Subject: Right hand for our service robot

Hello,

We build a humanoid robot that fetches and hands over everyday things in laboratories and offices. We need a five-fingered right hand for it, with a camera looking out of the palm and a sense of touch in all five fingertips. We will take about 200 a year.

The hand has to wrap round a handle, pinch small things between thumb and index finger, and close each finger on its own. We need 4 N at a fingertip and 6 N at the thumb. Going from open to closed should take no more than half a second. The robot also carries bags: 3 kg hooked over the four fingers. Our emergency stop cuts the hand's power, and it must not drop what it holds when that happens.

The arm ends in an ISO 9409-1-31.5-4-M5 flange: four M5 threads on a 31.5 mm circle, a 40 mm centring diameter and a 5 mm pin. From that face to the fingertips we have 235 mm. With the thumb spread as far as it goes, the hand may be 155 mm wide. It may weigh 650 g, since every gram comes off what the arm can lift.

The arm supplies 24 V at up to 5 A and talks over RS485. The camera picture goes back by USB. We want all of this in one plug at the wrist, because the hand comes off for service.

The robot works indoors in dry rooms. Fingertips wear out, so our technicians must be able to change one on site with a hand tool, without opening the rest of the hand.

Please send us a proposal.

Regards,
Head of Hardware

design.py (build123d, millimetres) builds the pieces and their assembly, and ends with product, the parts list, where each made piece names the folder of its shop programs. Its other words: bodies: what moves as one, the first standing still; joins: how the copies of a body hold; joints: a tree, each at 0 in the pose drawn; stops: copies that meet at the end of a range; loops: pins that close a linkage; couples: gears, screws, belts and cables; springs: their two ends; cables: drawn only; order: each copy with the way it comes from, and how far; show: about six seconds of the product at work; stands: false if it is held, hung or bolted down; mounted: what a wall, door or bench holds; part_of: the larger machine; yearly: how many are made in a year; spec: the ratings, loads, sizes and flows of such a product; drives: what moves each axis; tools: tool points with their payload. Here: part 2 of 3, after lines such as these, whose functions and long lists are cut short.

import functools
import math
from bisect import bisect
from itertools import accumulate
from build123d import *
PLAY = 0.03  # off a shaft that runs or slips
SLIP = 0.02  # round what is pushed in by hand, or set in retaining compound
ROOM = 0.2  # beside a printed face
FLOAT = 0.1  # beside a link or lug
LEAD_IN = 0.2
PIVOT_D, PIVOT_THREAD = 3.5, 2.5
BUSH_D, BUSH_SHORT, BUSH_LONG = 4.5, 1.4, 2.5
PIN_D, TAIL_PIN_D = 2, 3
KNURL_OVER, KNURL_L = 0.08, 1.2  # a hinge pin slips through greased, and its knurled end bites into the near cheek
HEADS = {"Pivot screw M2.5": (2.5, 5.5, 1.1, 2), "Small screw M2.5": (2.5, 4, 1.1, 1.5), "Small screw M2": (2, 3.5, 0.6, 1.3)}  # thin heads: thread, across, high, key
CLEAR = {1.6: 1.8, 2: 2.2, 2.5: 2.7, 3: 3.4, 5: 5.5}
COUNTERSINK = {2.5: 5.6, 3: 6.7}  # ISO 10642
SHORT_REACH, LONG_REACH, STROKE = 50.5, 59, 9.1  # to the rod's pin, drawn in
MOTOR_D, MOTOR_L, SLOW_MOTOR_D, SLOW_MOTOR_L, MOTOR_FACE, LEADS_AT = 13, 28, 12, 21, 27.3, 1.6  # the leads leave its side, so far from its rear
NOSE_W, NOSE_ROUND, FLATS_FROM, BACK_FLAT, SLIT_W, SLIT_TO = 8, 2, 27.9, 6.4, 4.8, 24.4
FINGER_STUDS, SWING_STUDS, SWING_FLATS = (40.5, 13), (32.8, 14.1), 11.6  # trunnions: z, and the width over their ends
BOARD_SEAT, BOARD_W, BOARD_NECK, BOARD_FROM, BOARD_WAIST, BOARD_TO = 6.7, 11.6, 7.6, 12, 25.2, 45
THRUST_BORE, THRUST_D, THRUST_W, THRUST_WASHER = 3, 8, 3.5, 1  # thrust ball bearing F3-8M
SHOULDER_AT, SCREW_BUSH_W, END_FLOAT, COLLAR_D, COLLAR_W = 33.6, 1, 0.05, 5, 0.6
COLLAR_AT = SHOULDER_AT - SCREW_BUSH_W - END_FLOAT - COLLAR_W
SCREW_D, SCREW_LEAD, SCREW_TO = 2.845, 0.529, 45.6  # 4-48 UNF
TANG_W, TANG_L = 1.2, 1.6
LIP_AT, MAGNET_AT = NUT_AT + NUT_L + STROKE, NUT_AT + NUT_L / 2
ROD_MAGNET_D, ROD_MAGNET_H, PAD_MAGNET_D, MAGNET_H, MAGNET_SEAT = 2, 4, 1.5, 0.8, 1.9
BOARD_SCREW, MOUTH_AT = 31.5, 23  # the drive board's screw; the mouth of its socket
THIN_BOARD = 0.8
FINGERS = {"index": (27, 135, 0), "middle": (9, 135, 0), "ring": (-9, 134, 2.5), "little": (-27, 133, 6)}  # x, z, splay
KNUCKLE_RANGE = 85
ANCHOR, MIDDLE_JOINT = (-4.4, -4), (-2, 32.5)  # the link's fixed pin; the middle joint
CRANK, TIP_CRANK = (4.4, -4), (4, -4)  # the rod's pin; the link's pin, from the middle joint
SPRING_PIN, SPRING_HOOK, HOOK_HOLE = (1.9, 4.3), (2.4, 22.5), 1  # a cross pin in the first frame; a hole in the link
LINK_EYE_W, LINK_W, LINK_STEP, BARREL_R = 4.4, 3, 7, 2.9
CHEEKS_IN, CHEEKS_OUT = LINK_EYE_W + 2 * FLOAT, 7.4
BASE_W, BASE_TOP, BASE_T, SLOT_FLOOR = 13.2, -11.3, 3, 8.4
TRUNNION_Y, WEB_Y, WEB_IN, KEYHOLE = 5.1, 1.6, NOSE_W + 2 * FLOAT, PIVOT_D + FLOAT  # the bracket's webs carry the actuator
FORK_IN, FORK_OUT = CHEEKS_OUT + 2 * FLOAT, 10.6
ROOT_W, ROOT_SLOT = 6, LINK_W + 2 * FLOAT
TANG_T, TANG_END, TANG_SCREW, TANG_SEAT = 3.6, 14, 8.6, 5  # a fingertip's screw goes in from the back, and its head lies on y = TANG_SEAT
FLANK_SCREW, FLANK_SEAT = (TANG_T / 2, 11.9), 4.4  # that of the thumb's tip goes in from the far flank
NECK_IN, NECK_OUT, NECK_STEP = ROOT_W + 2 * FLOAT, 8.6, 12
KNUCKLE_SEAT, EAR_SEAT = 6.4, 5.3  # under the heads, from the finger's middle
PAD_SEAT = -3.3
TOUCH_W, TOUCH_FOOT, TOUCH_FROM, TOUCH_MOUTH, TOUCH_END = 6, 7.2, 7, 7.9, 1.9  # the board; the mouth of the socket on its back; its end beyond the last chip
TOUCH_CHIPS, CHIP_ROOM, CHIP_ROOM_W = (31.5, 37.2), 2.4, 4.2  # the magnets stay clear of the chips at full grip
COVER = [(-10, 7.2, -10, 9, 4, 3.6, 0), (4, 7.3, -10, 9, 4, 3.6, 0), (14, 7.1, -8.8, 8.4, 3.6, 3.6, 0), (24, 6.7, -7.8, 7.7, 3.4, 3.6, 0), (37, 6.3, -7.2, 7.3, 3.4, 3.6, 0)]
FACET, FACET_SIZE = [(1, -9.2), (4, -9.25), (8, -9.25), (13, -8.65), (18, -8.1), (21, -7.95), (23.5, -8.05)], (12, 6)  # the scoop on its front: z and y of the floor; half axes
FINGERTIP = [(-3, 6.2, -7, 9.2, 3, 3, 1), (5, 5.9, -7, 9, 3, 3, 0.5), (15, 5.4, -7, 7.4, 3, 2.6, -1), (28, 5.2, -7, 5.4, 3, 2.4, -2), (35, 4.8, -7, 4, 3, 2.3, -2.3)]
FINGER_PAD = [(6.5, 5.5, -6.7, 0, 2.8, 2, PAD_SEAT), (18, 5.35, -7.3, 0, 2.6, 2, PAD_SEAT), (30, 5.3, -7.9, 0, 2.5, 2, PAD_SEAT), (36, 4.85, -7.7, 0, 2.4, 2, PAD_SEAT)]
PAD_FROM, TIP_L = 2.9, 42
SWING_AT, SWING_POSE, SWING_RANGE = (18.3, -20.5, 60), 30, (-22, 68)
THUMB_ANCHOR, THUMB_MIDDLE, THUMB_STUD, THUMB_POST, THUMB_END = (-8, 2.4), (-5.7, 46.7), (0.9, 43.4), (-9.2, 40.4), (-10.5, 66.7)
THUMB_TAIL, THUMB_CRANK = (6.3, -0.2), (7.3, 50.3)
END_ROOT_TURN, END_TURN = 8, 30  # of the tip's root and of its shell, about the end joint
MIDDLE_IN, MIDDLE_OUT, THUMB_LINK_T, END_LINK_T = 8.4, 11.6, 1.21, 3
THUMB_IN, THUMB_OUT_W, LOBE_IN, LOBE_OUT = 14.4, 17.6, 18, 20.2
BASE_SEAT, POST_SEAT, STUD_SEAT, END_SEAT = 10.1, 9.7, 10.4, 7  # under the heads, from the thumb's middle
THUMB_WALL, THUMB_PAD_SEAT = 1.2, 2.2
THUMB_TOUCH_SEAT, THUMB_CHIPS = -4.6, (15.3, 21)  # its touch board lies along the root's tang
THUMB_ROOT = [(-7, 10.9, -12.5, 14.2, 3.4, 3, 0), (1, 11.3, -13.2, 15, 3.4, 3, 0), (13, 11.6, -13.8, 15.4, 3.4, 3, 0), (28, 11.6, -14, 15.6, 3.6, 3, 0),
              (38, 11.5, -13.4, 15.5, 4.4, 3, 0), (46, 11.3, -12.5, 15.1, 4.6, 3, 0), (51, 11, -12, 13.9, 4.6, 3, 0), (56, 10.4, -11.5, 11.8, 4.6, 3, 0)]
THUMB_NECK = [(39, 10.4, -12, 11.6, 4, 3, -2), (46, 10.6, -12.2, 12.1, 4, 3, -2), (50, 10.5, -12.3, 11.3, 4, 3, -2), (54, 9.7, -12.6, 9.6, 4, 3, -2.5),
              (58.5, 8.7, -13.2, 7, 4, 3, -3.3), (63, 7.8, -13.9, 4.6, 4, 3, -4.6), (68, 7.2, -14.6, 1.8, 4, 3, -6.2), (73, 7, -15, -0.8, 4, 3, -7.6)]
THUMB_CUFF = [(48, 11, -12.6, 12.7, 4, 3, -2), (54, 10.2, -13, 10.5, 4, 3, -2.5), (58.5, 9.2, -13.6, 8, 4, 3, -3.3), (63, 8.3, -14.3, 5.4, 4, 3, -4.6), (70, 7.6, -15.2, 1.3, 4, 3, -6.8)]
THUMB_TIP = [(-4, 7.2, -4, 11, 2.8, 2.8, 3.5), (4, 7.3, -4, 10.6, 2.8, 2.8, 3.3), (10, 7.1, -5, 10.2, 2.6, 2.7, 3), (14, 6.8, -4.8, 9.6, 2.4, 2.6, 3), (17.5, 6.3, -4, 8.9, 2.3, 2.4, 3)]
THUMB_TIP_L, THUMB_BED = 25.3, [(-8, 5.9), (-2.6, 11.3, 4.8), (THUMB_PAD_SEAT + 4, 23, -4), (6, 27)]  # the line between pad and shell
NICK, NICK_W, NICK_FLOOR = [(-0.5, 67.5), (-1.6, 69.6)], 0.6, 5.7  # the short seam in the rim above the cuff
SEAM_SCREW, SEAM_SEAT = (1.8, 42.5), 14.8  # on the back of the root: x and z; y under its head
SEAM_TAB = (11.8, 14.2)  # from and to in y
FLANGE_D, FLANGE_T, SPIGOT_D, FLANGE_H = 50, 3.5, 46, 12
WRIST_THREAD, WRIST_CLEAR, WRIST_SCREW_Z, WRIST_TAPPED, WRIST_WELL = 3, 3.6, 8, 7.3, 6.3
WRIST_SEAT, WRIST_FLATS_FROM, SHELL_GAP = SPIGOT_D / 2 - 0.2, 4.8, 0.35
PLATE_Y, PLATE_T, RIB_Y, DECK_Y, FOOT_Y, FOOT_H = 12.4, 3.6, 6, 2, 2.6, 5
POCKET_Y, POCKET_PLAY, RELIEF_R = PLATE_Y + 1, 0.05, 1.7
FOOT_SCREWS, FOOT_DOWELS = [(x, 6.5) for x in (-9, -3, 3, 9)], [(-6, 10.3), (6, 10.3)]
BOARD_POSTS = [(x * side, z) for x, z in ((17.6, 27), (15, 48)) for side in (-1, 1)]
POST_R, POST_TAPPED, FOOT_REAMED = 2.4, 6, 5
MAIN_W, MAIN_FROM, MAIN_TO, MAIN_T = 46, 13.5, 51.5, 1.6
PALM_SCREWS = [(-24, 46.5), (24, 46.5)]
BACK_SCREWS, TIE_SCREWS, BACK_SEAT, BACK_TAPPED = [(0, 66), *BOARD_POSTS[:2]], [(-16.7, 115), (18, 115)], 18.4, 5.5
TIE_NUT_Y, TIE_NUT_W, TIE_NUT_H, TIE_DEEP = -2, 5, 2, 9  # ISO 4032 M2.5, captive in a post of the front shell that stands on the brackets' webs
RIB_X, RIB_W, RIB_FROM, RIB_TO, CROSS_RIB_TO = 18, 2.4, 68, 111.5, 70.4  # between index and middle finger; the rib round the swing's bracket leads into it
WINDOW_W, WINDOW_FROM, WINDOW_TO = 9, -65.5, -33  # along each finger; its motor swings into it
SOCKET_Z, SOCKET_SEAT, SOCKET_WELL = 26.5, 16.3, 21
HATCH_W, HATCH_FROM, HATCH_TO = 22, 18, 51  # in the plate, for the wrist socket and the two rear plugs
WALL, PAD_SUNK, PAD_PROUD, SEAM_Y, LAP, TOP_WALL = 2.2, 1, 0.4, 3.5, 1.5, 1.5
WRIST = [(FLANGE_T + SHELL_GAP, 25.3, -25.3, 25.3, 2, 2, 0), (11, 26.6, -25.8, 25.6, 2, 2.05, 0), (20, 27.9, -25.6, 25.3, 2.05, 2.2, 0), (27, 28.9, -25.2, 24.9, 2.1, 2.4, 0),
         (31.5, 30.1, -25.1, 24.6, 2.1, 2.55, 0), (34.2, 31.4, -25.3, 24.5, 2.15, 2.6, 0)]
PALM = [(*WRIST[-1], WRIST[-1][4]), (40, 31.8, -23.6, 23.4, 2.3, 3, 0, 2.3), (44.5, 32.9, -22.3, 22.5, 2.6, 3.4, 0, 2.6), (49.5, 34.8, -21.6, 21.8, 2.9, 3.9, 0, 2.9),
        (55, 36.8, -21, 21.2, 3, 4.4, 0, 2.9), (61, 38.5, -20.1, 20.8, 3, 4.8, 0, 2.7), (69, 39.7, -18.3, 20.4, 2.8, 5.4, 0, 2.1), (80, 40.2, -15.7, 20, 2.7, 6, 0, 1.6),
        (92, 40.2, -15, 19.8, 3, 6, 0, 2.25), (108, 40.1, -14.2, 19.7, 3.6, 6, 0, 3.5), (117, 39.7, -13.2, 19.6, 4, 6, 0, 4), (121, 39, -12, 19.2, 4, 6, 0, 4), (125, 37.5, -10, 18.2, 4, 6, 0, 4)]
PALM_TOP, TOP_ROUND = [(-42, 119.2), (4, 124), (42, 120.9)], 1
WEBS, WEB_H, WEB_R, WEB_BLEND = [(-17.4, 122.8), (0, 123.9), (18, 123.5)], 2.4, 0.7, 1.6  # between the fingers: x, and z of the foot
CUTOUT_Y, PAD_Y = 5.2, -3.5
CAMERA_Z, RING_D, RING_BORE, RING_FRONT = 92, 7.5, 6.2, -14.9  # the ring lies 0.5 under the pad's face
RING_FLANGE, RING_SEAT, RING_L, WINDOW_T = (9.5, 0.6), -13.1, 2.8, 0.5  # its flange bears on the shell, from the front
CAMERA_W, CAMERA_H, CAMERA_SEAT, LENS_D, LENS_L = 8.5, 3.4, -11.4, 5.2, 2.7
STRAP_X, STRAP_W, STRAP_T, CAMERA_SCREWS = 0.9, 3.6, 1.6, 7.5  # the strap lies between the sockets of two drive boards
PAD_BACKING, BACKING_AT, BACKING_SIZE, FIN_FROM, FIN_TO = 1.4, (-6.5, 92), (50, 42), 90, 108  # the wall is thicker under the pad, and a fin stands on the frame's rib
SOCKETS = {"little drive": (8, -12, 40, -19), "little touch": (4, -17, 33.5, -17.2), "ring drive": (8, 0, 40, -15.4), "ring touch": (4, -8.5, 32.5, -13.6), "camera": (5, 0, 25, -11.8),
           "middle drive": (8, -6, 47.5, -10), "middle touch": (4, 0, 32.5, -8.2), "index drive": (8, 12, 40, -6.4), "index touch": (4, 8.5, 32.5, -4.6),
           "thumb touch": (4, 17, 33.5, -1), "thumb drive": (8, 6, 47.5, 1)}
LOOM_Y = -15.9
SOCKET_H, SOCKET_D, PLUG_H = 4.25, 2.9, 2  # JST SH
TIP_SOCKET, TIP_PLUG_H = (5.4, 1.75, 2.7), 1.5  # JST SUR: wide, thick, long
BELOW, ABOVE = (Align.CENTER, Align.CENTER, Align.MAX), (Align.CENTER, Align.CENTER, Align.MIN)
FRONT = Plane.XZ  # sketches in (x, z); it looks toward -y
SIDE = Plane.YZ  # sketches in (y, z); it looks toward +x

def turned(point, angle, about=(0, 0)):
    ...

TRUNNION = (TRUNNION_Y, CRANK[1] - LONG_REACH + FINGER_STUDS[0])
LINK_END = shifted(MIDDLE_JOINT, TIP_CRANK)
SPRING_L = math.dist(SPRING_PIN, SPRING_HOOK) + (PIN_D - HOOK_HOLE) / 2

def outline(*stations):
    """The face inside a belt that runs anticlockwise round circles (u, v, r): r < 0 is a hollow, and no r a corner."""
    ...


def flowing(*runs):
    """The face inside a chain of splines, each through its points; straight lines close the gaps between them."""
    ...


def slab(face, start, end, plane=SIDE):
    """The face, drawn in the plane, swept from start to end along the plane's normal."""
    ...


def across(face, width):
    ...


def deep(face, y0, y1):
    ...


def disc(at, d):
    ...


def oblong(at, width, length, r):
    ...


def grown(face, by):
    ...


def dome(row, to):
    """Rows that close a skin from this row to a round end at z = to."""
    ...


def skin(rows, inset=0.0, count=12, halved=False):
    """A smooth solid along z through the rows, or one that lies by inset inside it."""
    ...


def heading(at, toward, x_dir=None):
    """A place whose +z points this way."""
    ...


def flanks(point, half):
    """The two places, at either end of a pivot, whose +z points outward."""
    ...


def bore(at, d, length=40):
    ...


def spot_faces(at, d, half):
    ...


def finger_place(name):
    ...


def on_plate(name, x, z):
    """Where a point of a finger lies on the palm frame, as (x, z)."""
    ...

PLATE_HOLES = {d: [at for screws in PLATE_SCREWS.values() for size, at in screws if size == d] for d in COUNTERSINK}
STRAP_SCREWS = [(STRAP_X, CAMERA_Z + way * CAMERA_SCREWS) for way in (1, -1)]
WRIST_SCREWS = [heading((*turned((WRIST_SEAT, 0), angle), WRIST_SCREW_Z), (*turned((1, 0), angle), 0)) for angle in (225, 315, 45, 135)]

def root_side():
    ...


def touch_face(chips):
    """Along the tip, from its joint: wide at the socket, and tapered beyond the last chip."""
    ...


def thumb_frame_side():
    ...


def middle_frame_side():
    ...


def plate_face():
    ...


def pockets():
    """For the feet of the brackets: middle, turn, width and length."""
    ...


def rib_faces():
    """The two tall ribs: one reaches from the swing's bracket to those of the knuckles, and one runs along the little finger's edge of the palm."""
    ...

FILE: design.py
def make_palm_frame():
    back = PLATE_Y + PLATE_T
    with BuildPart() as part:
        add(deep(plate_face(), DECK_Y, back))
        with BuildSketch(FRONT.offset(-RIB_Y)):  # sunk to the ribs, but for the foot and the posts
            Rectangle(100, 300)
            Rectangle(100, 2 * (FLANGE_H + FOOT_H), mode=Mode.SUBTRACT)
            with Locations(*BOARD_POSTS, *PALM_SCREWS):
                Circle(POST_R, mode=Mode.SUBTRACT)
            add(rib_faces(), mode=Mode.SUBTRACT)
        extrude(amount=RIB_Y, mode=Mode.SUBTRACT)
        with Locations((0, 0, FLANGE_H)):  # the board passes clear of the foot
            Box(100, 2 * FOOT_Y, 2 * FOOT_H + 1, mode=Mode.SUBTRACT)
        with BuildSketch(FRONT.offset(-PLATE_Y)):  # and between the ribs to the plate
            Rectangle(100, 300)
            rib = [(30, 0), (30, PALM_SCREWS[1][1]), (*PALM_SCREWS[1], POST_R + 0.2), (15.3, 35.5, -3), (*BOARD_POSTS[1], POST_R + 0.2), (11.9, FLANGE_H + FOOT_H + 2.5, -2.5)]
            left, right = RIB_X - RIB_W / 2, RIB_X + RIB_W / 2
            round_swing = [(40, 0), (40, CROSS_RIB_TO), (right + RELIEF_R, CROSS_RIB_TO + RELIEF_R, -RELIEF_R), (right, 90), (left, 90), (left, SWING_AT[2]),
                           (BOARD_POSTS[3][0] - POST_R - 0.2, SWING_AT[2]), (*BOARD_POSTS[3], POST_R + 0.2), (15.6, 41.3, -3.2), *rib[-2:]]
            add([outline(*round_swing, *[(-x, *rest) for x, *rest in rib[::-1]]), *rib_faces()], mode=Mode.SUBTRACT)
            with Locations(BOARD_POSTS[2]):
                Circle(POST_R, mode=Mode.SUBTRACT)
        extrude(amount=PLATE_Y - RIB_Y, mode=Mode.SUBTRACT)
        with BuildSketch(FRONT):  # windows behind the actuators, and the hatch
            for name, (x, z, splay) in FINGERS.items():
                with Locations(on_plate(name, 0, (WINDOW_FROM + WINDOW_TO) / 2)):
                    SlotOverall(WINDOW_TO - WINDOW_FROM, WINDOW_W, rotation=90 + splay)
            with Locations((0, (HATCH_FROM + HATCH_TO) / 2)):
                RectangleRounded(HATCH_W, HATCH_TO - HATCH_FROM, 5)
        extrude(amount=-back, mode=Mode.SUBTRACT)
        with BuildSketch(FRONT.offset(-POCKET_Y)):
            for at, turn, width, length in pockets():
                with Locations(Location(at, turn)):
                    Rectangle(width + POCKET_PLAY, length + POCKET_PLAY)
                    with GridLocations(width - 1.3 * RELIEF_R, length - 1.3 * RELIEF_R, 2, 2):  # the cutter runs out past the corners
                        Circle(RELIEF_R)
        extrude(amount=POCKET_Y - RIB_Y, mode=Mode.SUBTRACT)
        for d, points in PLATE_HOLES.items():
            with Locations(*[heading((x, back, z), (0, 1, 0)) for x, z in points]):
                CounterSinkHole(CLEAR[d] / 2, COUNTERSINK[d] / 2, PLATE_T, 90)
        add([deep(disc(at, 2), DECK_Y, DECK_Y + POST_TAPPED) for at in BOARD_POSTS + PALM_SCREWS], mode=Mode.SUBTRACT)
        add([deep(disc(at, 2.5), back - BACK_TAPPED, back) for at in BACK_SCREWS] + [deep(disc(at, CLEAR[2.5]), PLATE_Y, back) for at in TIE_SCREWS], mode=Mode.SUBTRACT)
        with Locations(*[(x, y, FLANGE_H) for x, y in FOOT_SCREWS]):
            Cylinder(CLEAR[3] / 2, FOOT_H, align=ABOVE, mode=Mode.SUBTRACT)
        with Locations(*[(x, y, FLANGE_H) for x, y in FOOT_DOWELS]):
            Cylinder((PIN_D + PLAY) / 2, FOOT_H, align=ABOVE, mode=Mode.SUBTRACT)
    return part.part


def main_face():
    half = MAIN_W / 2
    side = [(half - 3, MAIN_FROM), (half, MAIN_FROM + 6), (half, 41.5), (half - 3.2, 44), (half - 3.2, MAIN_TO)]
    return outline(*side, *[(-x, z) for x, z in side[::-1]])


def make_main_board():
    with BuildPart() as part:
        with BuildSketch():
            add(main_face())
            with Locations(*BOARD_POSTS):
                Circle(CLEAR[2] / 2, mode=Mode.SUBTRACT)
        extrude(amount=MAIN_T)
    return part.part


def make_camera_ring():
    """z = 0 is the back of its flange, which a push on the ring presses on the shell; it touches the camera nowhere."""
    front = RING_SEAT - RING_FRONT
    with BuildPart() as part:
        with Locations((0, 0, front)):
            Cylinder(RING_D / 2, RING_L, align=BELOW)
        chamfer(part.edges().filter_by(GeomType.CIRCLE), LEAD_IN)
        Cylinder(RING_FLANGE[0] / 2, RING_FLANGE[1], align=ABOVE)
        Hole((LENS_D + 2 * ROOM) / 2)
        with Locations((0, 0, front)):
            Hole(RING_BORE / 2, WINDOW_T + FLOAT)
    return part.part


# ---------------------------------------------------------------- skins of the fingers
def make_finger_cover():
    """Slides down over the first segment; the screws of both pivots hold it."""
    py, pz = MIDDLE_JOINT
    side = outline((0, 0, 9.3), (11, -3), (11, 28.3), (4.4, 30.9, -2.6), (py, pz, 3.4), (-8.4, 26.5, -3), (-12, 23.5), (-12, 1))
    # z, the frame's width, front, back, and the corners' radii in front and behind, which follow the skin
    rooms = [(-11, FORK_OUT, -8.4, 7.4, 1.3, 1.3), (4, FORK_OUT, -8.4, 7.4, 1.3, 1.3), (7, FORK_OUT, -8.3, 7.3, 2.2, 1.4), (NECK_STEP + 0.5, FORK_OUT, -7.6, 6.9, 2.8, 1.5),
             (16, NECK_OUT, -7.2, 6.7, 2, 1), (24, NECK_OUT, -6.6, 6.4, 1.6, 1), (38, NECK_OUT, -6.6, 6.4, 1.6, 1)]
    with BuildPart() as room:
        for z, width, front, back, r, s in rooms:
            half = width / 2 + ROOM
            with BuildSketch(Plane.XY.offset(z)):
                add(outline((half - r, front + r, r), (half - s, back - s, s), (s - half, back - s, s), (r - half, front + r, r)))
        loft(ruled=True)
    with BuildPart() as facet:
        for z, floor in FACET:
            with BuildSketch(Plane.XY.offset(z)), Locations((0, floor - FACET_SIZE[1])):
                Ellipse(*FACET_SIZE)
        loft()
    with BuildPart() as part:
        add(skin(COVER))
        add(across(side, 20), mode=Mode.INTERSECT)
        add(facet.part, mode=Mode.SUBTRACT)
        add(room.part, mode=Mode.SUBTRACT)
        add([slab(disc(at, 5.4), way * width / 2, way * (width / 2 + 0.6)) for at, width in (((0, 0), FORK_OUT), (MIDDLE_JOINT, NECK_OUT)) for way in (1, -1)])  # pads that bear on the frame
        with BuildSketch(FRONT.offset(4)), Locations((0, -1)):  # the arch over the knuckle's barrel
            Ellipse(FORK_OUT / 2 + ROOM + 0.05, 5.2)
            Rectangle(FORK_OUT + 2 * ROOM + 0.1, 10, align=(Align.CENTER, Align.MAX))
        extrude(amount=8, mode=Mode.SUBTRACT)
        add(bore((0, 0), 18.4, LINK_EYE_W + 5.6) & Solid.make_box(20, 10, 10, Plane((-10, -14, 0))), mode=Mode.SUBTRACT)
        with Locations(*flanks(MIDDLE_JOINT, EAR_SEAT)):  # the ears are scooped out of the flanks
            Cone(4.2, 12, 2, align=ABOVE, mode=Mode.SUBTRACT)
        add([*spot_faces((0, 0), 5.9, KNUCKLE_SEAT), bore((0, 0), CLEAR[2.5]), bore(MIDDLE_JOINT, CLEAR[2.5])], mode=Mode.SUBTRACT)
    return part.part


def plug_room(front):
    """For the socket under a touch board, and for its plug and leads."""
    end = TOUCH_MOUTH + TIP_SOCKET[2] + 0.6
    return across(outline((front, 0), (0, 0), (0, end), (front, end)), ROOT_W + 2 * ROOM)


def root_socket():
    """What a tip leaves free for its root; its back wall lies on the tang."""
    room = grown(root_side(), ROOM) - outline((TANG_T, 5), (TANG_T + 1, 5), (TANG_T + 1, 20), (TANG_T, 20))
    return across(room, ROOT_W + 2 * ROOM)


def touch_room(chips, y0, y1):
    return deep(grown(touch_face(chips), ROOM), y0, y1)


def sensor_room(seat, chips):
    """In a pad: the air gap over the chips, and a pocket for the magnet over each."""
    low, high = chips
    gap = deep(oblong((0, (low + high) / 2), CHIP_ROOM_W, high - low + 2 * TOUCH_END, 1.2), seat - CHIP_ROOM, seat + 1)
    return [gap, *(deep(disc((0, z), PAD_MAGNET_D), seat - CHIP_ROOM - MAGNET_H, seat) for z in chips)]


def make_fingertip():
    side = outline((PAD_SEAT, 3.9), (-0.5, 3.9), (0, 0, -3.9), (5.4, -1.2, 1.2), (12, -2.4), (12, 45), (PAD_SEAT, 45))
    with BuildPart() as part:
        add(skin(FINGERTIP + dome(FINGERTIP[-1], TIP_L - 0.4), count=24))
        add(across(side, 20), mode=Mode.INTERSECT)
        add([root_socket(), plug_room(PAD_SEAT), touch_room(TOUCH_CHIPS, PAD_SEAT, PAD_SEAT + THIN_BOARD)], mode=Mode.SUBTRACT)
        add([deep(disc((0, TANG_SCREW), CLEAR[2.5]), 0, TANG_SEAT), deep(disc((0, TANG_SCREW), 5.9), TANG_SEAT, 15)], mode=Mode.SUBTRACT)
    return part.part


def finger_pad_body():
    return skin(dome(FINGER_PAD[0], PAD_FROM) + FINGER_PAD + dome(FINGER_PAD[-1], TIP_L), count=36, halved=True)


def make_finger_pad():
    with BuildPart() as part:
        add(finger_pad_body())
        add(sensor_room(PAD_SEAT, TOUCH_CHIPS), mode=Mode.SUBTRACT)
    return part.part


# ---------------------------------------------------------------- skins of the thumb
def half_of(shape, side):
    with BuildPart() as part:
        add(shape)
        with Locations((side * (10 + FLOAT / 2), 0, 30)):
            Box(20, 60, 120, mode=Mode.INTERSECT)
    return part.part


def seam_tab_face(extra=0):
    """The tab by which the far half of the root reaches under the near one."""
    return oblong((0, SEAM_SCREW[1]), 8 + 2 * extra, 4.4 + 2 * extra, 1.5)

@functools.cache
def thumb_root_shell():
    side = flowing([(17, 3)], [(17, 52.5)], [(12.5, 54.4)], [(10.2, 52.5), (11.3, 49.5), (11.2, 44.8), (10.2, 40.2)], [(10.2, 40.2), (4.6, 39.3), (-1.2, 39.9), (-6, 42.4), (-9, 43.1), (-16, 43.9)],
                   [(-16, 7.5), (-13, 5.8), (-10.5, 5.2), (-8, 5.6)], [(-6.8, 6.6), (-5.6, 3.7), (-3.7, 0), (-0.8, -3.9), (3.3, -5.5), (7.4, -5.6), (12.4, -2.1), (15.1, 1), (17, 3)])
    qy, qz = THUMB_MIDDLE
    collar = outline(*[(*turned((qy - r, qz), a, THUMB_MIDDLE),) for r, a in ((3.8, 30), (3.8, -14), (5.6, -14), (5.7, -5), (5.7, 12), (5.9, 24), (7.2, 34))][::-1])
    bosses = [*spot_faces((0, 0), 6.8, THUMB_OUT_W / 2), *spot_faces(THUMB_POST, 4.2, THUMB_OUT_W / 2)]
    hollow = skin([(z + 1.5 * ((z > 50) - (z < 0)), *rest) for z, *rest in THUMB_ROOT], THUMB_WALL, 16)
    with BuildPart() as part:
        add(skin(THUMB_ROOT, count=16))
        add(hollow.cut(*bosses), mode=Mode.SUBTRACT)
        add(across(side, 30), mode=Mode.INTERSECT)
        add([slab(collar, way * 6.1, way * 8.6) for way in (1, -1)])  # hides the frame beside the middle joint
        add(deep(seam_tab_face(), SEAM_TAB[0], SEAM_SEAT - 0.3))
        for room in (across(grown(thumb_frame_side(), ROOM), THUMB_OUT_W), bore((-10, 2), 12, 9), bore((-11, 43.8), 6.4, END_LINK_T + 1)):  # frame, leads and end link
            add(room, mode=Mode.SUBTRACT)
        add([*spot_faces((0, 0), 5.9, BASE_SEAT), *spot_faces(THUMB_POST, 3.9, POST_SEAT)], mode=Mode.SUBTRACT)
        add([bore((0, 0), CLEAR[2.5]), bore(THUMB_POST, CLEAR[2])], mode=Mode.SUBTRACT)
    return part.part


def make_thumb_root_front():
    with BuildPart() as part:
        add(half_of(thumb_root_shell(), 1))
        add([deep(seam_tab_face(ROOM), SEAM_TAB[0] - 1, SEAM_TAB[1]), deep(disc(SEAM_SCREW, 1.4), SEAM_TAB[1], 20), deep(disc(SEAM_SCREW, 2.7), SEAM_SEAT, 20)], mode=Mode.SUBTRACT)
    return part.part


def make_thumb_root_back():
    with BuildPart() as part:
        add(half_of(thumb_root_shell(), -1))
        add(deep(seam_tab_face(), *SEAM_TAB))
        add(deep(disc(SEAM_SCREW, 0.95), *SEAM_TAB), mode=Mode.SUBTRACT)
    return part.part


def thumb_neck_side():
    return outline((9.8, 40.7), (16, 47), (16, 71), (1.5, 71.5), (-1.5, 69.4), (-4.4, 71.7, -3), (*THUMB_END, 3.9), (-14.6, 61.5), (-17, 57), (-17, 50.6), (-9.3, 47.9), (*THUMB_MIDDLE, 3.6), (-1, 40.4), (4.6, 39.8))


@functools.cache
def thumb_middle_shell():
    cuff = flowing([(12, 65), (6.6, 60.8), (3, 55.9), (0.2, 54)], [(0.2, 54), (-2.8, 54.1), (-8.7, 52), (-17, 50.2)], [(-17, 60.4), (-7.7, 62.4), (-4.5, 65.2), (0.4, 66.9), (5, 69.5)])
    with BuildPart() as part:
        add(skin(THUMB_NECK))
        add(skin(THUMB_CUFF) & across(cuff, 30))
        add(bore(THUMB_END, 7.7, 2 * END_SEAT))
        add(across(thumb_neck_side(), LOBE_OUT), mode=Mode.INTERSECT)
        add(bore(THUMB_STUD, 4.6, 2 * STUD_SEAT))
        add(across(grown(middle_frame_side(), ROOM), MIDDLE_OUT), mode=Mode.SUBTRACT)
        add(across(outline((14, 38), (14, 48), (11.2, 48), (9.8, 49.6), (-11, 50), (-11, 38)), NOSE_W + 0.8), mode=Mode.SUBTRACT)  # the actuator's nose
        add(across(outline((-1.5, 58), (-2, 73), (-16, 73), (-16, 66), (-12.6, 64), (-12.4, 60), (-11.6, 48), (-1.5, 48)), ROOT_W + 0.8), mode=Mode.SUBTRACT)  # the tip's root and link
        add(across(outline((-10, 45), (-10, 57), (-12, 57), (-15, 53), (-15, 45)), END_LINK_T + 1), mode=Mode.SUBTRACT)
        add(across(outline((8, 38), (*THUMB_STUD, 3.3), (-8, 38)), THUMB_IN + 2 * FLOAT), mode=Mode.SUBTRACT)  # the links
        add([across(outline((-0.8, 38), (-0.9, 41.7), (-1.5, 43.4), (-1.5, 47), (*THUMB_MIDDLE, 3.8), (-16, 47), (-16, 38)), LOBE_IN), across(disc(THUMB_MIDDLE, 12.2) & outline((-5.7, 40), (-5.7, 54), (-16, 54), (-16, 40)), LOBE_IN)], mode=Mode.SUBTRACT)  # the root
        add([slab(outline((*NICK[0], NICK_W / 2), (*NICK[1], NICK_W / 2)), way * NICK_FLOOR, way * 10) for way in (1, -1)], mode=Mode.SUBTRACT)
        add([*spot_faces(THUMB_END, 4.4, END_SEAT), bore(THUMB_CRANK, 2.6, MIDDLE_OUT + 0.8), *(bore(at, CLEAR[2.5]) for at in (THUMB_MIDDLE, THUMB_STUD, THUMB_END))], mode=Mode.SUBTRACT)
    return part.part


def make_thumb_middle_front():
    return half_of(thumb_middle_shell(), 1)


def make_thumb_middle_back():
    return half_of(thumb_middle_shell(), -1)


@functools.cache
def thumb_tip_body():
    return skin(THUMB_TIP + dome(THUMB_TIP[-1], THUMB_TIP_L), count=24)


def along_tang(shape):
    """From the coordinates of the thumb tip's root into those of its shell."""
    return Rot(END_ROOT_TURN - END_TURN, 0, 0) * shape


def thumb_pad_bed():
    """All that lies in front of the bed in which the pad sits, and of the touch board, which slants through that bed."""
    bed = across(outline(*THUMB_BED, (-8, 27)), 20)
    return bed.cut(along_tang(touch_room(THUMB_CHIPS, THUMB_TOUCH_SEAT, 10)))


def make_thumb_tip():
    from_base = Rot(-END_TURN, 0, 0) * Pos(0, -THUMB_END[0], -THUMB_END[1])
    with BuildPart() as part:
        add(thumb_tip_body())
        add([thumb_pad_bed(), from_base * across(grown(thumb_neck_side(), 0.55), 30)], mode=Mode.SUBTRACT)
        add(along_tang(touch_room(THUMB_CHIPS, -12, THUMB_TOUCH_SEAT + THIN_BOARD)), mode=Mode.SUBTRACT)
        add([along_tang(root_socket()), along_tang(plug_room(THUMB_TOUCH_SEAT + THIN_BOARD))], mode=Mode.SUBTRACT)
        add(along_tang(slab(oblong((FLANK_SCREW[0], FLANK_SCREW[1] - 2), TANG_T, 8, 1), -FLANK_SEAT, -ROOT_W / 2)))  # the screw draws this pad onto the tang
        add([along_tang(slab(disc(FLANK_SCREW, d), -10, end)) for d, end in ((CLEAR[2], 0), (3.9, -FLANK_SEAT))], mode=Mode.SUBTRACT)
    return part.part


def make_thumb_pad():
    with BuildPart() as part:
        add(thumb_tip_body())
        add(thumb_pad_bed(), mode=Mode.INTERSECT)
        add([along_tang(room) for room in sensor_room(THUMB_TOUCH_SEAT, THUMB_CHIPS) + [plug_room(THUMB_TOUCH_SEAT + THIN_BOARD)]], mode=Mode.SUBTRACT)
    return part.part


# ---------------------------------------------------------------- skins of palm and wrist
@functools.cache
def palm_skin(inset):
    return skin(PALM, inset, 26)


@functools.cache
def hand_skin(inset):
    """Wrist and palm meet in a crease."""
    return skin(WRIST, inset, 14).fuse(palm_skin(inset))


def under_top(by):
    left, crown, right = [(x, z - by) for x, z in PALM_TOP]
    return deep(Face(Wire([Edge.make_three_point_arc(left, crown, right), *Wire.make_polygon([right, (42, 0), (-42, 0), left], close=False).edges()])), -40, 40)


def cutout_face():
    return flowing([(45, 46)], [(29.5, 46), (26.5, 48.9), (22, 49.6), (15, 49.2), (9, 49.6)], [(9, 49.6), (7.1, 50.4), (6.5, 52.5), (7.1, 61.7), (8.6, 67.6), (11.3, 71.5), (15.8, 74.6), (21, 76.9), (26.2, 78.3), (30.5, 79.5), (34.5, 81.7), (38, 84.1), (45, 88)])


def pad_face():
    return flowing([(45, 109)], [(40.6, 109), (39.6, 110.6), (37, 111.3)], [(37, 111.3), (15, 112.5), (-8, 112.2), (-29, 110.9)],
                   [(-29, 110.9), (-34.6, 109.3), (-37.8, 105.5), (-39, 100)], [(-45, 97)], [(-45, 75)], [(-38.2, 71), (-35.8, 61), (-31.8, 54.6), (-26, 51), (-17.8, 48.1), (-1, 45.2), (16, 43.5), (28, 42.8), (32.5, 43.8), (35.5, 46)],
                   [(29.3, 46), (26.8, 45.8), (24.6, 44.3), (22.2, 45.2), (20, 45.8)],
                   [(8, 45.8), (4.7, 46.7), (3.4, 49.6), (3.8, 56.8), (4.8, 64.4), (6.7, 69.9), (9.8, 73.9), (14.2, 77.1), (19.4, 79.3), (24.6, 80.7), (30, 81.2), (34, 83.2), (38, 86), (45, 90)])


def pad_zone():
    return deep(pad_face(), -40, PAD_Y)


def posts(points, d, y0, y1):
    return [deep(disc(at, d), y0, y1) for at in points]


def finger_web():
    """A ridge that blends into the top of the palm."""
    foot, flank = WEB_R + WEB_BLEND + 0.1, WEB_BLEND - 0.1
    ridge = outline((-3, -1), (3, -1), (3, -0.3), (foot, flank, -WEB_BLEND), (0, WEB_H - WEB_R, WEB_R), (-foot, flank, -WEB_BLEND), (-3, -0.3))
    return deep(ridge, -9, 16) & across(outline((-8.5, -4), (15.5, -4), (12, 0, 3), (-5, 0, 3)), 8)


@functools.cache
def palm_shell():
    """Both halves as one."""
    with BuildPart() as room:
        add(hand_skin(WALL))
        add(under_top(TOP_WALL), mode=Mode.INTERSECT)
        Cylinder(40, FLANGE_H, align=ABOVE, mode=Mode.SUBTRACT)
        Cylinder(SPIGOT_D / 2 + SHELL_GAP, FLANGE_H + 0.5, align=ABOVE)
        add(deep(oblong(BACKING_AT, *BACKING_SIZE, 6), -30, PAD_Y).cut(palm_skin(WALL + PAD_BACKING)), mode=Mode.SUBTRACT)
        add(deep(oblong((RIB_X, (FIN_FROM + FIN_TO) / 2), RIB_W, FIN_TO - FIN_FROM, 1), -30, DECK_Y - FLOAT), mode=Mode.SUBTRACT)
        add([*posts(PALM_SCREWS, 6.2, -30, DECK_Y), *posts(TIE_SCREWS, 7.4, -30, WEB_Y), *posts(TIE_SCREWS + BACK_SCREWS, 7, PLATE_Y + PLATE_T, 30),
             *posts([(0, SOCKET_Z)], SOCKET_WELL + 3, SOCKET_SEAT, 30)], mode=Mode.SUBTRACT)
        add([deep(oblong((0, CAMERA_Z), CAMERA_W + 3.4, CAMERA_W + 3.4, 1.5), -30, CAMERA_SEAT + 2), *posts(STRAP_SCREWS, 5, -30, CAMERA_SEAT + CAMERA_H)], mode=Mode.SUBTRACT)
        add(deep(grown(plate_face(), 0.3), PLATE_Y + FLOAT, PLATE_Y + PLATE_T))
    with BuildPart() as part:
        add(hand_skin(0))
        add(under_top(0), mode=Mode.INTERSECT)
        fillet(part.faces().sort_by(Axis.Z)[-1].edges(), TOP_ROUND)
        with Locations(*[(x, 0, z) for x, z in WEBS]):
            add(finger_web())
        add(room.part, mode=Mode.SUBTRACT)
        for name in FINGERS:
            with Locations(finger_place(name) * Pos(0, (POCKET_Y - 3) / 2, BASE_TOP)):
                Box(BASE_W + 0.5, POCKET_Y + 3.5, 2 * (BASE_T + 1), mode=Mode.SUBTRACT)
        add(deep(cutout_face(), -40, CUTOUT_Y), mode=Mode.SUBTRACT)
        with Locations(*WRIST_SCREWS):
            Cylinder(WRIST_WELL / 2, 5, align=ABOVE, mode=Mode.SUBTRACT)
    return part.part


def seam(gap, inset):
    """All that lies behind the seam, in which the front shell's lip laps under the back shell."""
    lip = hand_skin(inset) & Solid.make_box(100, 5 + LAP + gap, 103, Plane((-50, SEAM_Y - 5, FLANGE_H + 2)))
    return Solid.make_box(100, 40, 140, Plane((-50, SEAM_Y + gap, 0))).cut(lip)


def make_front_shell():
    seat, nest = CAMERA_SEAT + CAMERA_H, CAMERA_W + 2 * ROOM
    with BuildPart() as part:
        add(palm_shell())
        add(seam(0, WALL / 2 + FLOAT), mode=Mode.SUBTRACT)
        add(pad_zone().cut(palm_skin(PAD_SUNK)), mode=Mode.SUBTRACT)
        add([*posts(PALM_SCREWS, 4.1, -40, DECK_Y - 2), *posts(PALM_SCREWS, CLEAR[2], -40, DECK_Y), *posts(TIE_SCREWS, CLEAR[2.5], WEB_Y - TIE_DEEP, WEB_Y), *posts(STRAP_SCREWS, 1.7, seat - 5.2, seat)], mode=Mode.SUBTRACT)
        add([*posts([(0, CAMERA_Z)], RING_D + 2 * ROOM, -40, CAMERA_SEAT), *posts([(0, CAMERA_Z)], RING_FLANGE[0] + 2 * ROOM, -40, RING_SEAT)], mode=Mode.SUBTRACT)
        with BuildSketch(FRONT.offset(-TIE_NUT_Y)):  # the nuts slide in from the middle of the palm
            for x, z in TIE_SCREWS:
                with Locations(Location((x, z), 180 * (x > 0))):
                    RegularPolygon((TIE_NUT_W + ROOM) / 2, 6, major_radius=False)
                    Rectangle(TIE_NUT_W, TIE_NUT_W + ROOM, align=(Align.MIN, Align.CENTER))
        extrude(amount=TIE_NUT_H + ROOM, mode=Mode.SUBTRACT)
        with Locations(facing_back(CAMERA_SEAT, 0, CAMERA_Z)):  # the camera's nest
            Box(nest, nest, CAMERA_H, align=ABOVE, mode=Mode.SUBTRACT)
    return part.part


def make_back_shell():
    keyed = disc((0, SOCKET_Z), INLET_THREAD + 2 * ROOM) & oblong((0, SOCKET_Z), INLET_FLATS + 2 * ROOM, SOCKET_WELL, 1)
    with BuildPart() as part:
        add(palm_shell())
        add(seam(FLOAT, WALL / 2 - FLOAT), mode=Mode.INTERSECT)
        add([*posts(TIE_SCREWS + BACK_SCREWS, CLEAR[2.5], PLATE_Y, 30), *posts(TIE_SCREWS + BACK_SCREWS, 5.9, BACK_SEAT, 30),
             deep(keyed, PLATE_Y, 30), *posts([(0, SOCKET_Z)], SOCKET_WELL, SOCKET_SEAT + INLET_PANEL, 30)], mode=Mode.SUBTRACT)
    return part.part


def palm_pad_blank():
    with BuildPart() as part:
        add(palm_skin(-PAD_PROUD))
        add(pad_zone(), mode=Mode.INTERSECT)
        add(posts([(0, CAMERA_Z)], RING_D + 0.1, -40, 0), mode=Mode.SUBTRACT)
    return part.part


def make_palm_pad():
    with BuildPart() as part:
        add(palm_pad_blank())
        add(palm_skin(PAD_SUNK), mode=Mode.SUBTRACT)
    return part.part


def make_camera_bracket():
    """A strap that holds the camera in its nest in the shell."""
    with BuildPart() as part:
        with BuildSketch():
            Rectangle(STRAP_W, 2 * CAMERA_SCREWS)
            with GridLocations(0, 2 * CAMERA_SCREWS, 1, 2):
                Circle(2.3)
                Circle(1.2, mode=Mode.SUBTRACT)
        extrude(amount=STRAP_T)
    return part.part


# ---------------------------------------------------------------- bought parts
def screw(d, length, head, high, key):
    with BuildPart() as part:
        Cylinder(head / 2, high, align=ABOVE)
        fillet(part.edges().sort_by(Axis.Z)[-1], min(0.45 * high, 0.6))
        Cylinder(d / 2, length, align=BELOW)
        chamfer(part.edges().sort_by(Axis.Z)[0], 0.1 * d)
        with BuildSketch(Plane.XY.offset(high)):
            RegularPolygon(key / 2, 6, major_radius=False)
        extrude(amount=-0.6 * key, mode=Mode.SUBTRACT)
    return part.part


def thin_head(kind, length):
    d, *head = HEADS[kind]
    return screw(d, length, *head)


def pan_head(d, length, head, high):
    with BuildPart() as part:
        Cylinder(head / 2, high, align=ABOVE)
        fillet(part.edges().sort_by(Axis.Z)[-1], high / 2)
        Cylinder(d / 2, length, align=BELOW)
        with Locations((0, 0, high)):
            Box(head / 2, d / 4, high, mode=Mode.SUBTRACT)
            Box(d / 4, head / 2, high, mode=Mode.SUBTRACT)
    return part.part


def countersunk(d, length, head, key):
    with BuildPart() as part:
        Cone(d / 2, head / 2, (head - d) / 2, align=BELOW)
        Cylinder(d / 2, length, align=BELOW)
        with BuildSketch():
            RegularPolygon(key / 2, 6, major_radius=False)
        extrude(amount=-0.6 * key, mode=Mode.SUBTRACT)
    return part.part


def rod(d, length):
    with BuildPart() as part:
        Cylinder(d / 2, length, align=ABOVE)
        chamfer(part.edges().filter_by(GeomType.CIRCLE), 0.1 * d)
    return part.part


def tie_nut():
    with BuildPart() as part:
        with BuildSketch():
            RegularPolygon(TIE_NUT_W / 2, 6, major_radius=False)
        extrude(amount=TIE_NUT_H)
        Hole(PIVOT_THREAD / 2)
    return part.part


def hinge_pin(d, length):
    with BuildPart() as part:
        add(rod(d, length))
        with Locations((0, 0, length - KNURL_L)):
            Cylinder((d + KNURL_OVER) / 2, KNURL_L - 0.1 * d, align=ABOVE)
    return part.part


def thrust_bearing_outer():
    """The housing washer with the ball cage, under z = 0; the shaft washer stands on it."""
    with BuildPart() as part:
        with Locations((0, 0, -SLIP)):
            Cylinder(THRUST_D / 2, THRUST_W - THRUST_WASHER - SLIP, align=BELOW)
        Hole(THRUST_BORE / 2 + 0.1)
    return part.part


def gear_motor_case(d, length):
    with BuildPart() as part:
        Cylinder((d - 0.04) / 2, length, align=BELOW)
        Hole(2.06 / 2, 5)
    return part.part


def gear_motor_shaft():
    with BuildPart() as part:
        Cylinder(1, 4.9, align=BELOW)
        Box(TANG_W - 0.04, 1.6, TANG_L - FLOAT, align=ABOVE)
    return part.part


def camera_module():
    with BuildPart() as part:
        Box(CAMERA_W, CAMERA_W, CAMERA_H, align=BELOW)
        Cylinder(LENS_D / 2, LENS_L, align=ABOVE)
        with Locations((0, 0, LENS_L)):
            Cone(0.8, 1.8, 0.5, align=BELOW, mode=Mode.SUBTRACT)
    return part.part


def socket_body(wide, thick, long):
    """Its mouth is at z = long."""
    with BuildPart() as part:
        Box(wide, thick, long, align=ABOVE)
        with Locations((0, 0, long)):
            Box(wide - 1, 0.65 * thick, 0.7 * long, align=BELOW, mode=Mode.SUBTRACT)
    return part.part


def plug_body(wide, thick, long, proud):
    """For a socket of these sizes, whose mouth is at z = 0."""
    with BuildPart() as part:
        Box(wide - 1, 0.65 * thick, 0.7 * long, align=BELOW)
        Box(wide, thick - 0.2, proud, align=ABOVE)
    return part.part


def board_socket(poles):
    return socket_body(poles + 2, SOCKET_D, SOCKET_H)


def lead_plug(poles):
    return plug_body(poles + 2, SOCKET_D, SOCKET_H, PLUG_H)


# Wrist socket: M12 hybrid, Y-coded, after IEC 61076-2-113; z = 0 is the panel's back. Its pins are drawn evenly on one circle
INLET_PIN_CIRCLE, INLET_CUP = 5.5, 3.5
INLET_PINS = [(turned((INLET_PIN_CIRCLE / 2, 0), 22.5 + 45 * k), *sizes) for k, sizes in enumerate([(1, 1)] * 4 + [(0.8, 0.6)] * 4)]  # place, pin, bore of its cup: power, then data
INLET_THREAD, INLET_FLATS, INLET_BORE, INLET_REACH, INLET_BACK = 12, 11, 9.6, 8.5, 6.5  # the reach is the thread that the cable's M12 ring runs over
INLET_FLANGE, INLET_FLANGE_T, INLET_NUT, INLET_NUT_T, INLET_PANEL = 15, 2, 14, 2, 2
INLET_FRONT = INLET_PANEL + INLET_NUT_T + INLET_REACH


def inlet_shell():
    with BuildPart() as part:
        Cylinder(INLET_THREAD / 2, INLET_FRONT, align=ABOVE)
        chamfer(part.edges().sort_by(Axis.Z)[-1], 0.4)
        with GridLocations(INLET_FLATS + 2, 0, 2, 1):  # flats keep it from turning in the panel
            Box(2, INLET_THREAD, INLET_FRONT, align=ABOVE, mode=Mode.SUBTRACT)
        with Locations((0, INLET_BORE / 2, 0)):  # the slot for the plug's key
            Box(2.2, 1.2, INLET_FRONT, align=ABOVE, mode=Mode.SUBTRACT)
        Cylinder(INLET_THREAD / 2, INLET_BACK, align=BELOW)
        Cylinder(INLET_FLANGE / 2, INLET_FLANGE_T, align=BELOW)
        Hole(INLET_BORE / 2)
    return part.part


def inlet_insert():
    with BuildPart() as part:
        with Locations((0, 0, -INLET_BACK)):
            Cylinder(INLET_BORE / 2 + 0.01, INLET_BACK + INLET_FRONT - INLET_REACH, align=ABOVE)
        for at, d, _ in INLET_PINS:
            with Locations(at):
                Hole(d / 2 - 0.01)
    return part.part


def inlet_pins():
    with BuildPart() as part:
        for at, d, cup in INLET_PINS:
            with Locations((*at, -INLET_BACK - INLET_CUP)):
                Cylinder(d / 2, INLET_CUP + INLET_BACK + INLET_FRONT - 2, align=ABOVE)
                Cylinder(cup / 2 + 0.2, INLET_CUP, align=ABOVE)  # solder cups, for one wire each
                Cylinder(cup / 2, INLET_CUP - 0.5, align=ABOVE, mode=Mode.SUBTRACT)
        chamfer(part.faces().group_by(Axis.Z)[-1].edges(), 0.15)
    return part.part


def inlet_nut():
    with BuildPart() as part:
        with BuildSketch(Plane.XY.offset(INLET_PANEL)):
            RegularPolygon(INLET_NUT / 2, 6, major_radius=False)
            Circle(INLET_THREAD / 2 + 0.04, mode=Mode.SUBTRACT)
        extrude(amount=INLET_NUT_T)
    return part.part


# ---------------------------------------------------------------- assembly
COPIES, BODIES = {}, {"palm": []}
JOINS, JOINTS, STOPS, LOOPS, COUPLES, SPRINGS, DRIVES, TOOLS, CABLES = [], [], [], [], [], [], [], [], []
X, Y, Z = Vector(1, 0, 0), Vector(0, 1, 0), Vector(0, 0, 1)


def listed(vector):
    return [round(v, 6) + 0.0 for v in vector]


def point(frame, *at):
    return listed((frame * Pos(*at)).position)


def direction(frame, way):
    return listed((Vector(point(frame, *way)) - frame.position).normalized())


class Group:
    """A sub-assembly: its pieces are placed in its frame, in the order in which they go together."""

    def __init__(self, name, frame=Location()):
        self.name, self.frame, self.steps = name, frame, []

    def copy(self, piece, body, place):
        COPIES.setdefault(piece, []).append(self.frame * place)
        name = f"{piece}-{len(COPIES[piece])}"
        BODIES.setdefault(body, []).append(name)
        return name

    def step(self, names, way, travel):
        """A way is where the pieces come from; several moves lead from their place outward."""
        if isinstance(way, tuple):
            self.steps.append({"put": names, "path": [listed(Vector(direction(self.frame, move)) * move.length) for move in way]})
        else:
            self.steps.append({"put": names, "from": direction(self.frame, way), "travel": travel} if self.steps else {"put": names})

    def put(self, piece, body, place=Location(), way=None, travel=25, **joins):
        name = self.copy(piece, body, place)
        self.step([name], direction(place, Z) if way is None else way, travel)
        JOINS.extend([name, other, kind] for kind, other in joins.items())
        return name

    def put_all(self, piece, body, places, **words):
        return [self.put(piece, body, place, **words) for place in places]

    def put_unit(self, parts, place, way, travel=25):
        names = [self.copy(piece, body, place) for piece, body in parts]
        self.step(names, way, travel)
        return names

    def take(self, group, way, travel):
        self.steps.append({"group": group.name, "steps": group.steps})
        self.step(["@" + group.name], way, travel)

    def joint(self, name, on, moves, at, axis=X, kind="hinge", **words):
        JOINTS.append({"name": name, "type": kind, "on": on, "moves": moves, "at": point(self.frame, *at), "axis": direction(self.frame, axis), **words})

    def loop(self, first, second, at, axis=X):
        LOOPS.append({"between": [first, second], "at": point(self.frame, *at), "axis": direction(self.frame, axis)})


def crosswise(at, length):
    """A pin or sleeve along x, centred on the point."""
    return heading((-length / 2, *at), X, Y)


def flat_across(x):
    """A piece cut flat in (y, z), with its underside at x."""
    return SIDE.offset(x).location


def facing_front(y, x=0, z=0):
    return heading((x, y, z), -Y, X)


def facing_back(y, x=0, z=0):
    return heading((x, y, z), Y, X)


def stations(body, frame, *points):
    return [(body, Vector(point(frame, *at))) for at in points]


def in_palm(*points):
    return stations("palm", Location(), *points)


def lead(d, colour, route):
    """A cable that runs smoothly through its stations."""
    chords = [(b[1] - a[1]) for a, b in zip(route, route[1:])]
    ways = [(a.normalized() / a.length + b.normalized() / b.length).normalized() for a, b in zip(chords, chords[1:])]
    ways = [2 * chords[0].normalized() - ways[0], *ways, 2 * chords[-1].normalized() - ways[-1]]
    CABLES.append({"d": d, "finish": colour + " plastic", "through": [[body, listed(at), listed(way.normalized())] for (body, at), way in zip(route, ways)]})


def pair(d, route, aside=X):
    """The wires of one plug, as a red and a black bundle side by side"""
    offsets = []
    for (_, before), (_, after) in zip(route[:1] + route, route[1:] + route[-1:]):
        way = (after - before).normalized()
        aside = (aside - way * aside.dot(way)).normalized()
        offsets.append(aside * 0.55 * d)
    for colour, side in (("red", 1), ("black", -1)):
        lead(d, colour, [(body, at + offset * side) for (body, at), offset in zip(route, offsets)])


def to_socket(name, aside=0):
    """Through the loom, and round into the plug."""
    _, x, z, lane = SOCKETS[name]
    plug = DECK_Y - MAIN_T - SOCKET_H - PLUG_H
    reach = Vector(lane - x, 0, 56 - z).normalized()
    bend = [Vector(x + aside, plug - 1 - 5 * math.sin(a), z) + reach * 5 * (1 - math.cos(a)) for a in (1.1, 0.55, 0)]
    return in_palm((lane + aside, LOOM_Y + 0.8, 65), (lane + aside, LOOM_Y, 58), *bend, (x + aside, plug, z))

def actuator(name, parent, on, pivot, crank, axis, shell, hung_at, reach):
    """Reaches from its pivot, which lies at z = hung_at of its housing, to the crank's pin; both are points of the parent's frame, and axis is that of the pins."""
    span, capped = Vector(crank) - Vector(pivot), shell == "Thumb housing"
    motor, d, length = ("Slow gear motor", SLOW_MOTOR_D, SLOW_MOTOR_L) if capped else ("Gear motor", MOTOR_D, MOTOR_L)
    unit = Group(name + " actuator", parent.frame * heading(pivot, span, axis) * Pos(0, 0, -hung_at))
    case, screw, nut = (f"{name} {body}" for body in ("housing", "screw", "rod"))
    out = Pos(0, 0, hung_at + span.length - reach)
    spindle = Group(name + " spindle", unit.frame)
    lead_screw = spindle.put("Lead screw", screw)
    spindle.put_unit([("Screw bearing outer", case), ("Screw bearing inner", screw)], Pos(0, 0, COLLAR_AT - THRUST_WASHER), -Z)
    bush = spindle.put("Screw bush", case, Pos(0, 0, SHOULDER_AT - SCREW_BUSH_W))
    push_rod = spindle.put("Finger rod" if reach == LONG_REACH else "Thumb rod", nut, out)
    barrel = unit.put(shell, case)
    unit.take(spindle, -Z, 65)
    JOINS.append([bush, barrel, "glue"])
    unit.put("Bearing seat", case, way=-Z, travel=35, glue=barrel)
    unit.put("Rod magnet", nut, out * facing_front(-MAGNET_SEAT, 0, MAGNET_AT), glue=push_rod)
    unit.drive = unit.put_unit([(motor + " case", case), (motor + " shaft", screw)], Pos(0, 0, MOTOR_FACE), -Z, 35)
    JOINS.append([unit.drive[0], barrel, "glue"])
    if capped:
        unit.put("Actuator cap", case, way=-Z)
    top = -BOARD_SEAT - THIN_BOARD
    card, socket = Group(name + " drive board", unit.frame), heading((0, top - SOCKET_D / 2, MOUTH_AT + SOCKET_H), -Z, X)
    board = card.put("Drive board", case, facing_front(-BOARD_SEAT), glue=barrel)
    card.put("Side socket 8 poles", case, socket, -Y, solder=board)
    unit.take(card, -Y, 20)
    unit.put("Screw M1.6x3", case, facing_front(top, 0, BOARD_SCREW))
    unit.put("Plug 8 poles", case, socket * Pos(0, 0, SOCKET_H), (-3.1 * Z, -15 * Y))
    unit.joint(name + (" tail" if capped else " trunnion"), on, case, (0, 0, hung_at))
    unit.joint(name + " screw", case, screw, (0, 0, COLLAR_AT), Z)
    unit.joint(name + " rod", case, nut, (0, 0, LIP_AT), Z, "slide")
    COUPLES.append({"follows": name + " screw", "drive": name + " rod", "ratio": -360 / SCREW_LEAD, "between": [lead_screw, push_rod]})
    for x, colour in ((0.7, "red"), (-0.7, "black")):
        z, r = MOTOR_FACE - length + LEADS_AT, 1.6
        bend = [(x, 0.1 - d / 2 - r * math.sin(a), z + r * (1 - math.cos(a))) for a in (0, 0.8, 1.57)]
        lead(0.5, colour, stations(case, unit.frame, *bend, (x, top - 0.3, BOARD_FROM - 0.5), (x, top - 0.25, BOARD_FROM + 1.2)))
    unit.tail = stations(case, unit.frame, *[(0, top - SOCKET_D / 2 - rise, MOUTH_AT - PLUG_H - run) for run, rise in ((0, 0), (2.5, 0.6), (5.5, 1.3))])
    return unit


def drive(joint, unit, rated, peak, speed):
    DRIVES.append({"joint": joint, "by": unit.drive, "rated": rated, "peak": peak, "speed": speed})


def tip_root(name, frame, bush, length):
    root = Group(name + " root", frame)
    piece = root.put("Tip root", name + " tip")
    root.put_all(bush, name + " tip", flanks((0, 0), ROOT_W / 2 - length), glue=piece)
    root.piece = piece
    return root


def touch_tip(group, body, root, skin, shell, board, pad, seat, chips, sensing):
    """The wear part of a digit: shell, touch board and pad, bonded and calibrated as one. It is plugged to its lead, slid over
    the root's tang and held by one screw. root and skin are the places of root and shell; sensing is the tool point."""
    tip = Group(body + " module", group.frame * root)
    case = tip.put(shell, body, root.inverse() * skin)
    card, socket = Group(body + " board", tip.frame), heading((0, seat + THIN_BOARD + TIP_SOCKET[1] / 2, TOUCH_MOUTH + TIP_SOCKET[2]), -Z, X)
    circuit = card.put(board, body, facing_front(seat + THIN_BOARD), glue=case)
    card.put("Tip socket", body, socket, Y, solder=circuit)
    tip.take(card, -Y, 20)
    cushion = Group(body + " pad", tip.frame)
    rubber = cushion.put(pad, body, root.inverse() * skin, glue=case)
    cushion.put_all("Pad magnet", body, [facing_front(seat - CHIP_ROOM, 0, z) for z in chips], way=Y, glue=rubber)
    tip.take(cushion, -Y, 20)
    tip.put("Tip plug", body, socket * Pos(0, 0, TIP_SOCKET[2]), travel=15)
    group.take(tip, direction(root, Z), 25)
    TOOLS.append({"on": rubber, "at": point(group.frame * skin, *sensing), "payload_kg": 0.6 if pad == "Thumb pad" else 0.4})
    return seat + THIN_BOARD + TIP_SOCKET[1] / 2, TOUCH_MOUTH - TIP_PLUG_H


def finger(name):
    group = Group(name + " finger", finger_place(name))
    first, tip, link = (f"{name} {body}" for body in ("first", "tip", "link"))
    at_tip = Pos(0, *MIDDLE_JOINT)
    bracket = group.put("Knuckle bracket", "palm")
    group.put_all("Short bush", "palm", flanks((0, 0), CHEEKS_IN / 2), glue=bracket)
    unit = actuator(name, group, "palm", (0, *TRUNNION), (0, *CRANK), X, "Actuator housing", FINGER_STUDS[0], LONG_REACH)
    group.take(unit, -Y, 30)
    group.put_all("Trunnion bush", "palm", flanks(TRUNNION, (NOSE_W + FLOAT) / 2), glue=bracket)
    group.put("Finger link", link, way=-Y)
    group.put("Anchor sleeve", "palm", crosswise(ANCHOR, CHEEKS_OUT))
    group.put_all("Pivot screw M2.5x3", "palm", flanks(ANCHOR, CHEEKS_OUT / 2))
    root = tip_root(name, group.frame * at_tip, "Short bush", BUSH_SHORT)
    group.take(root, Z, 20)
    group.put("Dowel 2x6", tip, crosswise(LINK_END, 6), press=root.piece)
    frame = group.put("First frame", first, way=Y)
    group.put("Knuckle sleeve", first, crosswise((0, 0), FORK_OUT))
    group.put("Middle sleeve", first, crosswise(MIDDLE_JOINT, NECK_OUT))
    group.put("Dowel 2x10", first, crosswise(SPRING_PIN, 10), press=frame)
    pull = (Vector(0, *SPRING_HOOK) - Vector(0, *SPRING_PIN)).normalized()
    hook = heading(Vector(0, *SPRING_PIN) - pull * PIN_D / 2, pull, X)
    spring = group.put("Return spring", first, hook, Y)
    SPRINGS.append({"copy": spring, "from": [first, point(group.frame * hook, 0, 0, 0)], "to": [link, point(group.frame * hook, 0, 0, SPRING_L)]})
    group.put("Dowel 2x10", first, crosswise(CRANK, 10), press=frame)
    group.put("Finger cover", first, travel=60)
    group.put_all("Pivot screw M2.5x4", first, flanks((0, 0), KNUCKLE_SEAT) + flanks(MIDDLE_JOINT, EAR_SEAT))
    plug = touch_tip(group, tip, at_tip, at_tip, "Fingertip", "Touch board", "Finger pad", PAD_SEAT, TOUCH_CHIPS, (0, PAD_SEAT - 4, 30))
    group.put("Pivot screw M2.5x4", tip, at_tip * facing_back(TANG_SEAT, 0, TANG_SCREW))
    STOPS.append({"joint": name + " knuckle", "at": 0, "between": [frame, bracket]})
    group.joint(name + " knuckle", "palm", first, (0, 0, 0), range=[0, KNUCKLE_RANGE])
    group.joint(name + " middle joint", first, tip, (0, *MIDDLE_JOINT))
    group.joint(name + " link", "palm", link, (0, *ANCHOR))
    group.loop(link, tip, (0, *LINK_END))
    group.loop(name + " rod", first, (0, *CRANK))
    drive(name + " knuckle", unit, 0.17, 0.47, 435)
    x, lane = group.frame.position.X, SOCKETS[name + " drive"][3]
    pair(0.8, unit.tail + in_palm(((3 * x + lane) / 4, -7.5, 80.5), ((x + 4 * lane) / 5, -10.5, 73)) + to_socket(name + " drive"))
    for s, colour in ((1, "red"), (-1, "white")):
        route = stations(tip, group.frame * at_tip, (0.8 * s, *plug), (0.6 * s, -2, 3.6))
        route += stations(first, group.frame, (1.1 * s, -4.3, 26), (2.3 * s, -3.6, 21), (2.5 * s, -0.2, 13.5), (2.45 * s, 2.8, 8), (1.9 * s, 3.5, 4.3))
        route += stations("palm", group.frame, (1.75 * s, 2.7, 0), (1.5 * s, 0.6, -6.5), (0.8 * s, -1.3, -12), (0.4 * s, -5.2, -17.5), (0.4 * s, -7, -27), (0.4 * s, -7, -42))
        lead(0.5, colour, route + in_palm(((3 * x + lane) / 4 + 0.3 * s, -7, 83), ((x + 3 * lane) / 4 + 0.3 * s, -10.5, 74)) + to_socket(name + " touch", 0.3 * s))
    return group
